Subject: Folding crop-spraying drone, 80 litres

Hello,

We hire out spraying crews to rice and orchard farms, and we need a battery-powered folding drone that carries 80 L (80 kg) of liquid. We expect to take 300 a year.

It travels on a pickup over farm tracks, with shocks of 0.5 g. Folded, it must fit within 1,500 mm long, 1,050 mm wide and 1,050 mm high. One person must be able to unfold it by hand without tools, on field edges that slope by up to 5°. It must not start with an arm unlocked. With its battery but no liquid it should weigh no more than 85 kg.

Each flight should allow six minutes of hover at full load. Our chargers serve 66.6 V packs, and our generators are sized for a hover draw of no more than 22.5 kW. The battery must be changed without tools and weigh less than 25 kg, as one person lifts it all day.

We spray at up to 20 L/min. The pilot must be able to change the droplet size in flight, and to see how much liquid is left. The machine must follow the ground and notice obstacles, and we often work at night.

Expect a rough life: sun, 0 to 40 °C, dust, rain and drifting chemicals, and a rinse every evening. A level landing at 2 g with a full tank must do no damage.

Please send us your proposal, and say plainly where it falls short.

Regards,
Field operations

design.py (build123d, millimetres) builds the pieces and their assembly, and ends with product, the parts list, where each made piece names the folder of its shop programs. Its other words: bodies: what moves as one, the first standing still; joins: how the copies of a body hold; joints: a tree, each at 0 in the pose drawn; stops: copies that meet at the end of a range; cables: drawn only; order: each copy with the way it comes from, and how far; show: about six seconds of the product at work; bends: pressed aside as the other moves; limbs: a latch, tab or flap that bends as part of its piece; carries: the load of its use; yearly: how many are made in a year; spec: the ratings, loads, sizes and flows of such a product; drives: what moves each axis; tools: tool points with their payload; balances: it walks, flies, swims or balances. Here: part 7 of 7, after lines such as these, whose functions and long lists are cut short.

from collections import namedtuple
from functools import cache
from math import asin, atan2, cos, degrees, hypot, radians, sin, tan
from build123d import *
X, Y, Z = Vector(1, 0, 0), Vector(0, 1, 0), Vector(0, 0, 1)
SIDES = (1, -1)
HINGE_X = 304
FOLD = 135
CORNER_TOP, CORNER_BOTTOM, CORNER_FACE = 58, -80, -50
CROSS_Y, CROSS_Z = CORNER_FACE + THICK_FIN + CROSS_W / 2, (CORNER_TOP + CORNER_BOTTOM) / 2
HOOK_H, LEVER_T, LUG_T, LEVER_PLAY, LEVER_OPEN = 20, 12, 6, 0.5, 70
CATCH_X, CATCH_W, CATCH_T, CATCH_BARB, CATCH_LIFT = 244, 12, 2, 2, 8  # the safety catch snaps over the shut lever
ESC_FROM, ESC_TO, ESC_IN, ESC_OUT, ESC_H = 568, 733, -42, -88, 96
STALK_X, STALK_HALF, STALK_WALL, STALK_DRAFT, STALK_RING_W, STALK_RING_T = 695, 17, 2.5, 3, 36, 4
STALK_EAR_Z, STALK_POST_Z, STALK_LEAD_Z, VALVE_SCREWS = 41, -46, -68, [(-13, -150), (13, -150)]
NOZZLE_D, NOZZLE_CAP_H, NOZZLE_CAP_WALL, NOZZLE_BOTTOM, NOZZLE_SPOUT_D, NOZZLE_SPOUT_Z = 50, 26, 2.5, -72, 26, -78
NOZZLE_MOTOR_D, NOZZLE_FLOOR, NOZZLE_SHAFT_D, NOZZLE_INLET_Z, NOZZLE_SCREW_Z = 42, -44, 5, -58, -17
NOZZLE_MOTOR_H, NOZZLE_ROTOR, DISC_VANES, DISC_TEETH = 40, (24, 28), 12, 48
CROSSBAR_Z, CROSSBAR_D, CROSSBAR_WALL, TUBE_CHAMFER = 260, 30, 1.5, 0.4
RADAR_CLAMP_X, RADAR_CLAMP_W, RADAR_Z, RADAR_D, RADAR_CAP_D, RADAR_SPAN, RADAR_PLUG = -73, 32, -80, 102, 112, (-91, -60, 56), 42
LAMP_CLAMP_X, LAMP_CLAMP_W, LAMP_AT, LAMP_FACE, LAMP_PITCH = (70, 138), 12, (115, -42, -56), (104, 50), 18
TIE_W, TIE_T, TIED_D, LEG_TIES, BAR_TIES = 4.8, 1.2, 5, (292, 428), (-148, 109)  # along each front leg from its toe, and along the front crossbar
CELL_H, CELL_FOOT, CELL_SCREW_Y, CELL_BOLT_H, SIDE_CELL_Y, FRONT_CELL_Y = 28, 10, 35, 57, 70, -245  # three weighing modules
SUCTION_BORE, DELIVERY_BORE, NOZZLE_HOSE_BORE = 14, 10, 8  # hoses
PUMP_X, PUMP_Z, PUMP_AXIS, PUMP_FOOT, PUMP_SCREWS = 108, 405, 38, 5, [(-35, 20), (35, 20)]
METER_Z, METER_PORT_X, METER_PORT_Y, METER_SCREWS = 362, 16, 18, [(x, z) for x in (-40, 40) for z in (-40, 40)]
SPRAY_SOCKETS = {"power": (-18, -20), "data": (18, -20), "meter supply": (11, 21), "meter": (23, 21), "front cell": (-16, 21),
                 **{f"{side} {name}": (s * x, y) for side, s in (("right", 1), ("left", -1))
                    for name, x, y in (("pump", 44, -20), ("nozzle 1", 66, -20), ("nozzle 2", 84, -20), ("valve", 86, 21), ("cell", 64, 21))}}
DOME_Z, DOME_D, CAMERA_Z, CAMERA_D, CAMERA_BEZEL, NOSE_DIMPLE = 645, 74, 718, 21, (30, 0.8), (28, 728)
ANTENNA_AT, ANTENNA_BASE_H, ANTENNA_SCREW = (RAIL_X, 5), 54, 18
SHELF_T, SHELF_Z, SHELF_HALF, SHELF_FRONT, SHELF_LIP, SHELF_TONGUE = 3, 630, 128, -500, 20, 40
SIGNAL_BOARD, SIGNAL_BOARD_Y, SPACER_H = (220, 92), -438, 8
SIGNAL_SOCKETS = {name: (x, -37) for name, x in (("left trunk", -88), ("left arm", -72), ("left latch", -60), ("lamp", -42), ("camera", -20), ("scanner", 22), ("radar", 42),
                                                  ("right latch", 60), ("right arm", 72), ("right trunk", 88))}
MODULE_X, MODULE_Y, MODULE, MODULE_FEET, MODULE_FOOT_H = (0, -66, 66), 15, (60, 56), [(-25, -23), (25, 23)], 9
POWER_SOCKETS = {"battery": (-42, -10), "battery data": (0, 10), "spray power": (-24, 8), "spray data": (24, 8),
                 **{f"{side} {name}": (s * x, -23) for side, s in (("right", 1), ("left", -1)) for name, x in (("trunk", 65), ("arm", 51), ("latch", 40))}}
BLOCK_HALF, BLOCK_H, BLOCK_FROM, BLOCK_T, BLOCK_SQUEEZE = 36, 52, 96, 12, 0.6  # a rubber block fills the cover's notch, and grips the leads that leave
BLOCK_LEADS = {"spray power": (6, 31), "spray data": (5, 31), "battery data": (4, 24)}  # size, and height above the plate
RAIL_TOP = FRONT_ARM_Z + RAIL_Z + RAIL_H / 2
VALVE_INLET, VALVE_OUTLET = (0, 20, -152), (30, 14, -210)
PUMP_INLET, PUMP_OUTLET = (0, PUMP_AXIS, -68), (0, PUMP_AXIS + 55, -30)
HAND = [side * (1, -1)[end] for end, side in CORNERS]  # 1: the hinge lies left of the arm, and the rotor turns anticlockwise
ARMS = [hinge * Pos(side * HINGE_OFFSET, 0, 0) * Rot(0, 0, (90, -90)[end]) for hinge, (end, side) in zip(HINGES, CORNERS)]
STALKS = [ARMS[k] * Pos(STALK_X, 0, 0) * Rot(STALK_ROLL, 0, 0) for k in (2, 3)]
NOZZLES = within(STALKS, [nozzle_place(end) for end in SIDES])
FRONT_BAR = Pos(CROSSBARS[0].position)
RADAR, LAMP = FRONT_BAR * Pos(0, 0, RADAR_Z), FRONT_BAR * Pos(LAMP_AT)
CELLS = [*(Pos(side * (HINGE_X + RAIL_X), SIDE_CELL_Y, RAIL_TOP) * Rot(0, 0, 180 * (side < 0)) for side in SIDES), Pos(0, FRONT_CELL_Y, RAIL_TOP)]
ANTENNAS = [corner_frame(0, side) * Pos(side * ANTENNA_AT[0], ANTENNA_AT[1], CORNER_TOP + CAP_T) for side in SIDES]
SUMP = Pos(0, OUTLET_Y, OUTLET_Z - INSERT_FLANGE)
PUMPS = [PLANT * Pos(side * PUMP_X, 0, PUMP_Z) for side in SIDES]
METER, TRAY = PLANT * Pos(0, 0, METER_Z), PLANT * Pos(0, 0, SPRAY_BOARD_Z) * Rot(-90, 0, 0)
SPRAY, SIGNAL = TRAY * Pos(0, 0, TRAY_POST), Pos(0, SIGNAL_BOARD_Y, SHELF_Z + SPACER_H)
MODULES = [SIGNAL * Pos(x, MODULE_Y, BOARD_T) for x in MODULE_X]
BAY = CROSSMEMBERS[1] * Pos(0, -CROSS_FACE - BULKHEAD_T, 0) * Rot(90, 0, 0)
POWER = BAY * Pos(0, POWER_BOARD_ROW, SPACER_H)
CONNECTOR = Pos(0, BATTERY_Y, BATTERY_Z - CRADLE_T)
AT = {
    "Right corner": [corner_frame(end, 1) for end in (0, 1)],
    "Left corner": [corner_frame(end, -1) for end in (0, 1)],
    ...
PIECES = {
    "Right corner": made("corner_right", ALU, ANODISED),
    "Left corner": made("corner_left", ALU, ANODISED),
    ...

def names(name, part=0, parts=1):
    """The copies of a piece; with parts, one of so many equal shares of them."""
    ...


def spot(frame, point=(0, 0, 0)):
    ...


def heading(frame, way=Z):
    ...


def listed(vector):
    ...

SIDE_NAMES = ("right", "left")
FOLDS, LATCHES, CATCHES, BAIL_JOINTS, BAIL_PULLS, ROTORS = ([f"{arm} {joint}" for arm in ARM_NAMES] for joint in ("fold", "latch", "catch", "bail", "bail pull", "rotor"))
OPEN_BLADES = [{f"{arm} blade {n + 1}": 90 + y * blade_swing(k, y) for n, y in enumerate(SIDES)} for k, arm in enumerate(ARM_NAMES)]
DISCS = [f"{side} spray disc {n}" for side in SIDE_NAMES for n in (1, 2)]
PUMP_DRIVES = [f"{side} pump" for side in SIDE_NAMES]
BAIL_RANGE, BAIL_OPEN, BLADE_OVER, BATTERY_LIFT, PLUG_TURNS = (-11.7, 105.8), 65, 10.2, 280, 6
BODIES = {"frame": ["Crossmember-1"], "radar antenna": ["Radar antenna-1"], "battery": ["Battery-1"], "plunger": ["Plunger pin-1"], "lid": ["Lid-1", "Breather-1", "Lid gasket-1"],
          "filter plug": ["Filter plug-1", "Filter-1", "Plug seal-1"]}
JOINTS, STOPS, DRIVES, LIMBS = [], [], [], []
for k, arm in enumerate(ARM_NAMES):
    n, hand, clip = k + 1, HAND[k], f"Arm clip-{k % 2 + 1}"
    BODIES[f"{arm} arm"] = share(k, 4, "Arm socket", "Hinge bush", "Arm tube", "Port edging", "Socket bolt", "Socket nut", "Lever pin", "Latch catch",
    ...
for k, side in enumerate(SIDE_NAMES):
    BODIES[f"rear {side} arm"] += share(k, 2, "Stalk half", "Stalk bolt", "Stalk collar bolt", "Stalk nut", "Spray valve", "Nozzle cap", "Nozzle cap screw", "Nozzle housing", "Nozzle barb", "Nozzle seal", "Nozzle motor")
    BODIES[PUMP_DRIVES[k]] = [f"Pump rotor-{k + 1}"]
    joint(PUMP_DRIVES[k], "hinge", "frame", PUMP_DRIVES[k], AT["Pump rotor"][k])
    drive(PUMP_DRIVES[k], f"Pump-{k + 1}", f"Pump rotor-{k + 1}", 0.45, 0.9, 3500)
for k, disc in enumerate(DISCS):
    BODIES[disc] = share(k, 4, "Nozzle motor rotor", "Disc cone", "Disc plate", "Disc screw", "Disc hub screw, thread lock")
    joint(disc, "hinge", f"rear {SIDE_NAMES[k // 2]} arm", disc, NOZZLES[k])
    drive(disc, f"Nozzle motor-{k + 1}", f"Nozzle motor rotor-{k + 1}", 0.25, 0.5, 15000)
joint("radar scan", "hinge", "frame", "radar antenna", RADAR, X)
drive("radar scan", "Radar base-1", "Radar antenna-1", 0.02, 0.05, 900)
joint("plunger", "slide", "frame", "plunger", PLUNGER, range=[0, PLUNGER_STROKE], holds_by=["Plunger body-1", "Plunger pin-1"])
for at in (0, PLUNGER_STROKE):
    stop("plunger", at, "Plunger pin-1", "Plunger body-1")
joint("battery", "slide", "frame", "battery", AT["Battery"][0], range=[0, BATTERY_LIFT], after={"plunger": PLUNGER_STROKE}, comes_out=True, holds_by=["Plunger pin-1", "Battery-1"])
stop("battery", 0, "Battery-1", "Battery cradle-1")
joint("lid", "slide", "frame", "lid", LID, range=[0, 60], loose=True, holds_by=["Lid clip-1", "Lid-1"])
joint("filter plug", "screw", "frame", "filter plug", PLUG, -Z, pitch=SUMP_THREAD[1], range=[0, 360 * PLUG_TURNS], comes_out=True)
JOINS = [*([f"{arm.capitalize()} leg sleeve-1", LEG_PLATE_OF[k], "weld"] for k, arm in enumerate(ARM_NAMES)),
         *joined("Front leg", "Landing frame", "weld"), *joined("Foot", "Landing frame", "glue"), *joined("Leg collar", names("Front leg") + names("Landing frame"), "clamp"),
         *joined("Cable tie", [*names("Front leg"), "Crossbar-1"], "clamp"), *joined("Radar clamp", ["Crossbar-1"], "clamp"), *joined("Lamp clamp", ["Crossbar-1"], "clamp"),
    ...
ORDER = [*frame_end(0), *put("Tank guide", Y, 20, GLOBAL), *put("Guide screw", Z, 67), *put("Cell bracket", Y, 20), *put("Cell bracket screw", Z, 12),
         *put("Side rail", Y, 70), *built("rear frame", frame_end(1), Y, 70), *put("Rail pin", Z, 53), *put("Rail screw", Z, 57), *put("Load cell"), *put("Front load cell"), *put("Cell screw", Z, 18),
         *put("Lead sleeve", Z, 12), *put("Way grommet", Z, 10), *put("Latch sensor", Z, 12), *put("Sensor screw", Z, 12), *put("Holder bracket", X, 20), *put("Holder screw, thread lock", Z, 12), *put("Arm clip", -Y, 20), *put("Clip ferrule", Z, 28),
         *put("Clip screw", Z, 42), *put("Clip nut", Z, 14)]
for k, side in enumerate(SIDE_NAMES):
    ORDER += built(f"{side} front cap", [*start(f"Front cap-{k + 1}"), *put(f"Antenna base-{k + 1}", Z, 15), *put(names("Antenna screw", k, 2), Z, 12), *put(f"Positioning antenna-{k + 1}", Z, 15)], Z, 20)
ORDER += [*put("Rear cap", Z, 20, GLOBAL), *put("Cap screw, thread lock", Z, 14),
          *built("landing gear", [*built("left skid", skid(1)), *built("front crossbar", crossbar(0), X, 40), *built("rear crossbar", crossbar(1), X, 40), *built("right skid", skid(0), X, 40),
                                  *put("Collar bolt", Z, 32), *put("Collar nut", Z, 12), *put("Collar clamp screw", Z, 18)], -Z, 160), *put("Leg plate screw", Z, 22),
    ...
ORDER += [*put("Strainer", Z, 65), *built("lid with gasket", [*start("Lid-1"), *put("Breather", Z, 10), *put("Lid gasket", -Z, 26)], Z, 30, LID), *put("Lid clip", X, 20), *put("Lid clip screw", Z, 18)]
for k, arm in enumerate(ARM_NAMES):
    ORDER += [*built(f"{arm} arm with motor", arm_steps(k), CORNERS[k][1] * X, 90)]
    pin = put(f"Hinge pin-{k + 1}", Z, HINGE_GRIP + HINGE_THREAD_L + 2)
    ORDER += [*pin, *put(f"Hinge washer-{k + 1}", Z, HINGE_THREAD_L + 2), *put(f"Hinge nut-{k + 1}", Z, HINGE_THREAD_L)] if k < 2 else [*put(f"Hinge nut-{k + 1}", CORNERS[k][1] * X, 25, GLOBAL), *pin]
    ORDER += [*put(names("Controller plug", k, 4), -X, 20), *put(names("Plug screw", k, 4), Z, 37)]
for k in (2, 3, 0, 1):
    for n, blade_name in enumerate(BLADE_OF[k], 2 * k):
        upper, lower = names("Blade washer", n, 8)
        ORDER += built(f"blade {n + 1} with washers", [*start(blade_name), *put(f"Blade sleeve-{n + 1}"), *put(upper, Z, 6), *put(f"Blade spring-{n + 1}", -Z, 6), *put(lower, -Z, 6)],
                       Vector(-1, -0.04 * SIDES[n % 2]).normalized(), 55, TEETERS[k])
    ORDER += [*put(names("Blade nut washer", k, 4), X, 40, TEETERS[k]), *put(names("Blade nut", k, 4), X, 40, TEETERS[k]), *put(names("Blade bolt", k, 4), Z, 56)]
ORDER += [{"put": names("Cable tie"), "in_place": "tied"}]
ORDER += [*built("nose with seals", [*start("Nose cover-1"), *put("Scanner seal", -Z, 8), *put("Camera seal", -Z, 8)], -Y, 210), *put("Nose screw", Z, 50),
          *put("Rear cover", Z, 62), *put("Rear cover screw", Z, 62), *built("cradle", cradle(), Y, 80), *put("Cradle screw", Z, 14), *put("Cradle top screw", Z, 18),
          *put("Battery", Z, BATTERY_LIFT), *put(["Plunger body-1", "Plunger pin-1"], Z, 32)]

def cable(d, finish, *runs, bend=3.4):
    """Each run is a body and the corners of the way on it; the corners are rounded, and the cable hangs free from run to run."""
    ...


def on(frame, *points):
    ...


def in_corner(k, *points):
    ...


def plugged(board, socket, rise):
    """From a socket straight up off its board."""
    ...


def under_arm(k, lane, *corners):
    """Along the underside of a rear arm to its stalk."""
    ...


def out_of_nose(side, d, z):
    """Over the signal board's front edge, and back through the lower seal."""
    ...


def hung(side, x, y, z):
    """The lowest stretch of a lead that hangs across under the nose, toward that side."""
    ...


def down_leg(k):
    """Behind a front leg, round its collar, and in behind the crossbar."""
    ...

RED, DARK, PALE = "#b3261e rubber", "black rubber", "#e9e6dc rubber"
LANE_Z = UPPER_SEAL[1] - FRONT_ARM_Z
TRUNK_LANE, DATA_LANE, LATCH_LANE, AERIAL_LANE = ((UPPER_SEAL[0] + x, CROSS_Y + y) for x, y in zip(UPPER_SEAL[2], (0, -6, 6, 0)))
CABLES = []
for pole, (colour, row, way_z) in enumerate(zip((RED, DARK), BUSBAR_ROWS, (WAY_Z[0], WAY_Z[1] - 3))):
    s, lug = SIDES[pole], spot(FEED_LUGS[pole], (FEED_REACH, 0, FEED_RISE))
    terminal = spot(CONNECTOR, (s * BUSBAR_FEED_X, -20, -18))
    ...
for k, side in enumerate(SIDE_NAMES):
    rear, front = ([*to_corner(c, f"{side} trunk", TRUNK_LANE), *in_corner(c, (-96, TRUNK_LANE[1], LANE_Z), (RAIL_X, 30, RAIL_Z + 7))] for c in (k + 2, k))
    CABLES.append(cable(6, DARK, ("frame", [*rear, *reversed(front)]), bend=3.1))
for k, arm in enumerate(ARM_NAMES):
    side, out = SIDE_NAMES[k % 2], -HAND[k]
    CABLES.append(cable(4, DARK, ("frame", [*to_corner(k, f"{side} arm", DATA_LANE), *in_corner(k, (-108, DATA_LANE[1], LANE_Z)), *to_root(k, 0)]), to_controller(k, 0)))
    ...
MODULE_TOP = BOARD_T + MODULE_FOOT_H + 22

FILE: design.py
for k, (side, s) in enumerate(zip(SIDE_NAMES, SIDES)):
    x = AERIAL_LANE[0] - HINGE_X
    aerial = [spot(ANTENNAS[k], (0, 0, ANTENNA_BASE_H - 12)), *in_corner(k, (*ANTENNA_AT, -4), (-112, CROSS_Y, -2), (x, CROSS_Y, -2), (x, CROSS_Y - 22, LANE_Z), (x, CORNER_FACE - 16, LANE_Z))]
    CABLES.append(cable(3, DARK, ("frame", [*aerial, *on(SIGNAL, (MODULE_X[1] + 12 * s, 6, 57), (MODULE_X[1] + 12 * s, 6, MODULE_TOP))])))
    radio = [*on(SIGNAL, (MODULE_X[2] - 4 + 8 * s, 0, MODULE_TOP), (MODULE_X[2] - 4 + 8 * s, 0, 58), (s * 63, -42, 58)), *out_of_nose(s, 3, 696)]
    whip = [(s * 175, -338, 572), (s * 205, -290, 572), (s * 285, -280, 542), *on(AT["Radio antenna"][k], (34, 0, 0), (12, 0, 0))]
    CABLES.append(cable(3, DARK, ("frame", radio), hung(s, s * 104, -345, 552), ("frame", whip)))

    def spray(name, rise):
        return plugged(SPRAY, SPRAY_SOCKETS[f"{side} {name}"], rise)

    pump_top = spot(PUMPS[k], (0, PUMP_AXIS - 10, 55))
    CABLES.append(cable(5, DARK, ("frame", [*spray("pump", 40), (pump_top.X, pump_top.Y + 14, 492), pump_top])))
    cell = spot(CELLS[k], (0, -s * (CELL_SCREW_Y + 9), 6))
    CABLES.append(cable(4, DARK, ("frame", [cell, cell - Y * 18, (s * 192, -12, RAIL_TOP + 10), (s * 192.5, 10, 580), (s * 198, 160, 500), (s * 165, 246, 482), *reversed(spray("cell", 34))])))
    for n, lane in enumerate((10, 15)):
        y, motor_top = s * (n - 0.5) * 4.6, NOZZLE_FLOOR + NOZZLE_MOTOR_H
        down = [(SIDES[n] * 30, y, -138), (SIDES[n] * 66, y, -152)]
        body, corners = under_arm(k, lane, (-50, y, STALK_LEAD_Z), (-7, y, STALK_LEAD_Z), (-7, y, -114), *down)
        CABLES.append(cable(3, DARK, ("frame", [*spray(f"nozzle {n + 1}", 34 + 8 * n), (s * 225, 300, 503 + 5 * n), (s * 270, 308, 503 + 5 * n)]),
                            (body, [*corners, *on(NOZZLES[2 * k + n], (-5, 3, 40), (-5, 3, motor_top))])))
        outlet = on(ARMS[k + 2], (ESC_TO, -HAND[k + 2] * 48, -6 - 6 * n), (ESC_TO + 20 + 5 * n, -HAND[k + 2] * 48, -6 - 6 * n))
        inside = on(STALKS[k], (60, y, STALK_LEAD_Z), (7, y, STALK_LEAD_Z), (7, y, -114), *[(x, -y, z) for x, _, z in down])
        CABLES.append(cable(4, DARK, (body, [*outlet, *inside, *on(NOZZLES[2 * k + n], (-5, -3, 40), (-5, -3, motor_top))])))
    CABLES.append(cable(4, DARK, ("frame", [*spray("valve", 38), (s * 225, 300, 470), (s * 270, 308, 474)]),
                        under_arm(k, 20, (-85, 0, -95), (-60, -31, -120), (-50, -31, -184), (-22, -31, -184))))

    barb, inlet, outlet = spot(AT["Sump barb"][k], (0, 0, 22)), spot(PUMPS[k], PUMP_INLET), spot(PUMPS[k], PUMP_OUTLET)
    CABLES.append(cable(SUCTION_BORE + 4, PALE, ("frame", [barb, barb + X * s * 60, (s * 168, -20, 205), (s * 186, 120, 262), (inlet.X, inlet.Y, 262), inlet])))
    low, high = (spot(METER, (s * METER_PORT_X, METER_PORT_Y, z)) for z in (-52, 52))
    CABLES.append(cable(DELIVERY_BORE + 4, PALE, ("frame", [outlet, outlet + Y * 54, (s * 70, 340, 255), low - Z * 55, low])))
    valve = spot(Pos(0, -STALK_HALF, 0) * Rot(0, 0, 180), VALVE_INLET)
    CABLES.append(cable(DELIVERY_BORE + 4, PALE, ("frame", [high, high + Z * 36, (s * 60, 278, 478), (s * 225, 304, 486), (s * 270, 308, 488)]),
                        under_arm(k, 0, (0, valve.Y, -88), valve)))
    for n, e in enumerate(SIDES):
        x, y, z = VALVE_OUTLET
        tip = spot(NOZZLES[2 * k + n], (NOZZLE_D / 2 + 18, 0, NOZZLE_INLET_Z))
        corners = on(STALKS[k], (e * x, -STALK_HALF - y, z), (e * (x + 16), -STALK_HALF - y, z - 16))
        CABLES.append(cable(NOZZLE_HOSE_BORE + 3, PALE, (f"rear {side} arm", [*corners, tip + heading(NOZZLES[2 * k + n], X) * 40, tip]), bend=3.1))

front_cell = spot(CELLS[2], (-16, 0, 10))
CABLES.append(cable(4, DARK, ("frame", [front_cell, front_cell - X * 45, (-150, -245, 600), (-196, -238, 560), (-200, -226, 420)]),
                    ("frame", [(-135, -205, 288), (-100, -180, 245), (-104, -130, 210), (-160, -20, 218), (-182, 130, 280), (-170, 252, 470), *reversed(plugged(SPRAY, SPRAY_SOCKETS["front cell"], 42))])))
for name, x in (("meter supply", 36), ("meter", 40)):
    meter_top = spot(METER, (x, 22, 33))
    CABLES.append(cable(3, DARK, ("frame", [*plugged(SPRAY, SPRAY_SOCKETS[name], 34), meter_top + Vector(0, 8, 45), meter_top])))
for name, (d, height) in BLOCK_LEADS.items():
    x, y = POWER_SOCKETS[name]
    out = [*plugged(POWER, (x, y), height - SPACER_H), spot(BAY, (x, BLOCK_FROM + BLOCK_T + 24, height))]
    if name == "battery data":
        contacts = spot(CONNECTOR, (0, -20, -8))
        to = [(0, out[-1].Y, contacts.Z), contacts]
    else:
        socket, above = plugged(SPRAY, SPRAY_SOCKETS[name.split()[1]], 56)
        to = [(x, above.Y, out[-1].Z), above, socket]
    CABLES.append(cable(d, DARK, ("frame", [*out, *to])))
for name, x, z in (("scanner", 2.2, DOME_Z + 28), ("camera", 0, CAMERA_Z)):
    CABLES.append(cable(4, DARK, ("frame", [*plugged(SIGNAL, SIGNAL_SOCKETS[name], z - SHELF_Z - SPACER_H), (x, SHELF_FRONT + 9, z), (x, SHELF_FRONT, z)])))
port = spot(MODULES[0], (-2.2, -MODULE[1] / 2, MODULE_FOOT_H + 11))
CABLES.append(cable(4, DARK, ("frame", [(port.X, SHELF_FRONT, DOME_Z + 28), (port.X, SHELF_FRONT + 14, DOME_Z + 28), port - Y * 12, port])))
radar_plug, lamp_back = spot(RADAR, (RADAR_SPAN[0] - 8, 0, RADAR_PLUG)), spot(LAMP, (-12, 34, 0))
behind_bar = (CROSSBAR_D + TIED_D) / 2
CABLES.append(cable(TIED_D, DARK, ("frame", [*plugged(SIGNAL, SIGNAL_SOCKETS["radar"], 44), *out_of_nose(1, TIED_D, 682)]), hung(-1, 24, -335, 494),
                    ("frame", [(-120, -345, 560), (-150, -345, 572), (-212, -322, 566), *down_leg(1), *on(FRONT_BAR, (BAR_TIES[0] - 14, behind_bar, 0), (BAR_TIES[0] + 16, behind_bar + 0.4, 0)),
                               radar_plug + Vector(-6, 16, 20), radar_plug])))
CABLES.append(cable(TIED_D, DARK, ("frame", [*plugged(SIGNAL, SIGNAL_SOCKETS["lamp"], 44), *out_of_nose(-1, TIED_D, 682)]), hung(1, 18, -341, 500),
                    ("frame", [(120, -345, 560), (150, -345, 572), (212, -322, 566), *down_leg(0), *on(FRONT_BAR, (LAMP_CLAMP_X[1] + 8, 25, 0), (BAR_TIES[1] + 10, behind_bar, 0), (BAR_TIES[1] - 26, behind_bar, 0)),
                               lamp_back + Y * 34, lamp_back])))

UNLATCHED = {name: LEVER_OPEN for name in LATCHES} | {name: BAIL_OPEN for name in BAIL_JOINTS}
# One side is unfolded before the other, so that both rear arms never hang out alone.
SHOW = [{"move": {name: CATCH_LIFT for name in CATCHES}, "seconds": 0.1},
        {"move": UNLATCHED | {name: 180 for name in ROTORS[2:]}, "seconds": 0.5},
        *({"move": {FOLDS[k]: FOLD}, "seconds": 0.5} for k in (2, 0, 3, 1)),
        {"move": {name: angle for pair in OPEN_BLADES for name, angle in pair.items()} | {name: 42 for name in BAIL_JOINTS}, "seconds": 0.6},
        {"move": {name: LEVER_OPEN / 2 for name in LATCHES} | {name: 19 for name in BAIL_JOINTS} | {name: 0.4 for name in BAIL_PULLS}, "seconds": 0.2},
        {"move": {name: 0 for name in LATCHES + BAIL_JOINTS}, "seconds": 0.2},
        {"move": {name: 0 for name in CATCHES + BAIL_PULLS}, "seconds": 0.1},
        {"light": True, "seconds": 0.2},
        {"move": {name: 1440 for name in ROTORS + DISCS + PUMP_DRIVES + ["radar scan"]}, "seconds": 2.4, "steady": True}]

product = {
    "name": "Folding four-rotor agricultural spraying drone, 80 L",
    "yearly": 300,
    "pieces": PIECES,
    "bodies": BODIES,
    "joins": JOINS,
    "joints": JOINTS,
    "stops": STOPS,
    "limbs": LIMBS,
    "bends": [[clip, "Lid-1"] for clip in names("Lid clip")],  # the arm clips' jaws bend too, by their lips' height
    "drives": DRIVES,
    "tools": [{"on": "Tank-1", "at": [0, 0, 600], "payload_kg": 80}],
    "carries": [{"on": ["Tank-1"], "newtons": 785}],
    "balances": True,
    "cables": CABLES,
    "order": ORDER,
    "show": SHOW,
    "spec": {"grams": 85000,
             "volts": 66.6, "watts": 22500, "run_hours": 0.1,
             "flows": [{"of": "water", "bar": 0.1, "in": listed(spot(SUMP, (0, 0, 30))), "out": listed(spot(place, (0, 0, 20))), "bore": 8} for place in AT["Sump barb"]]},
}
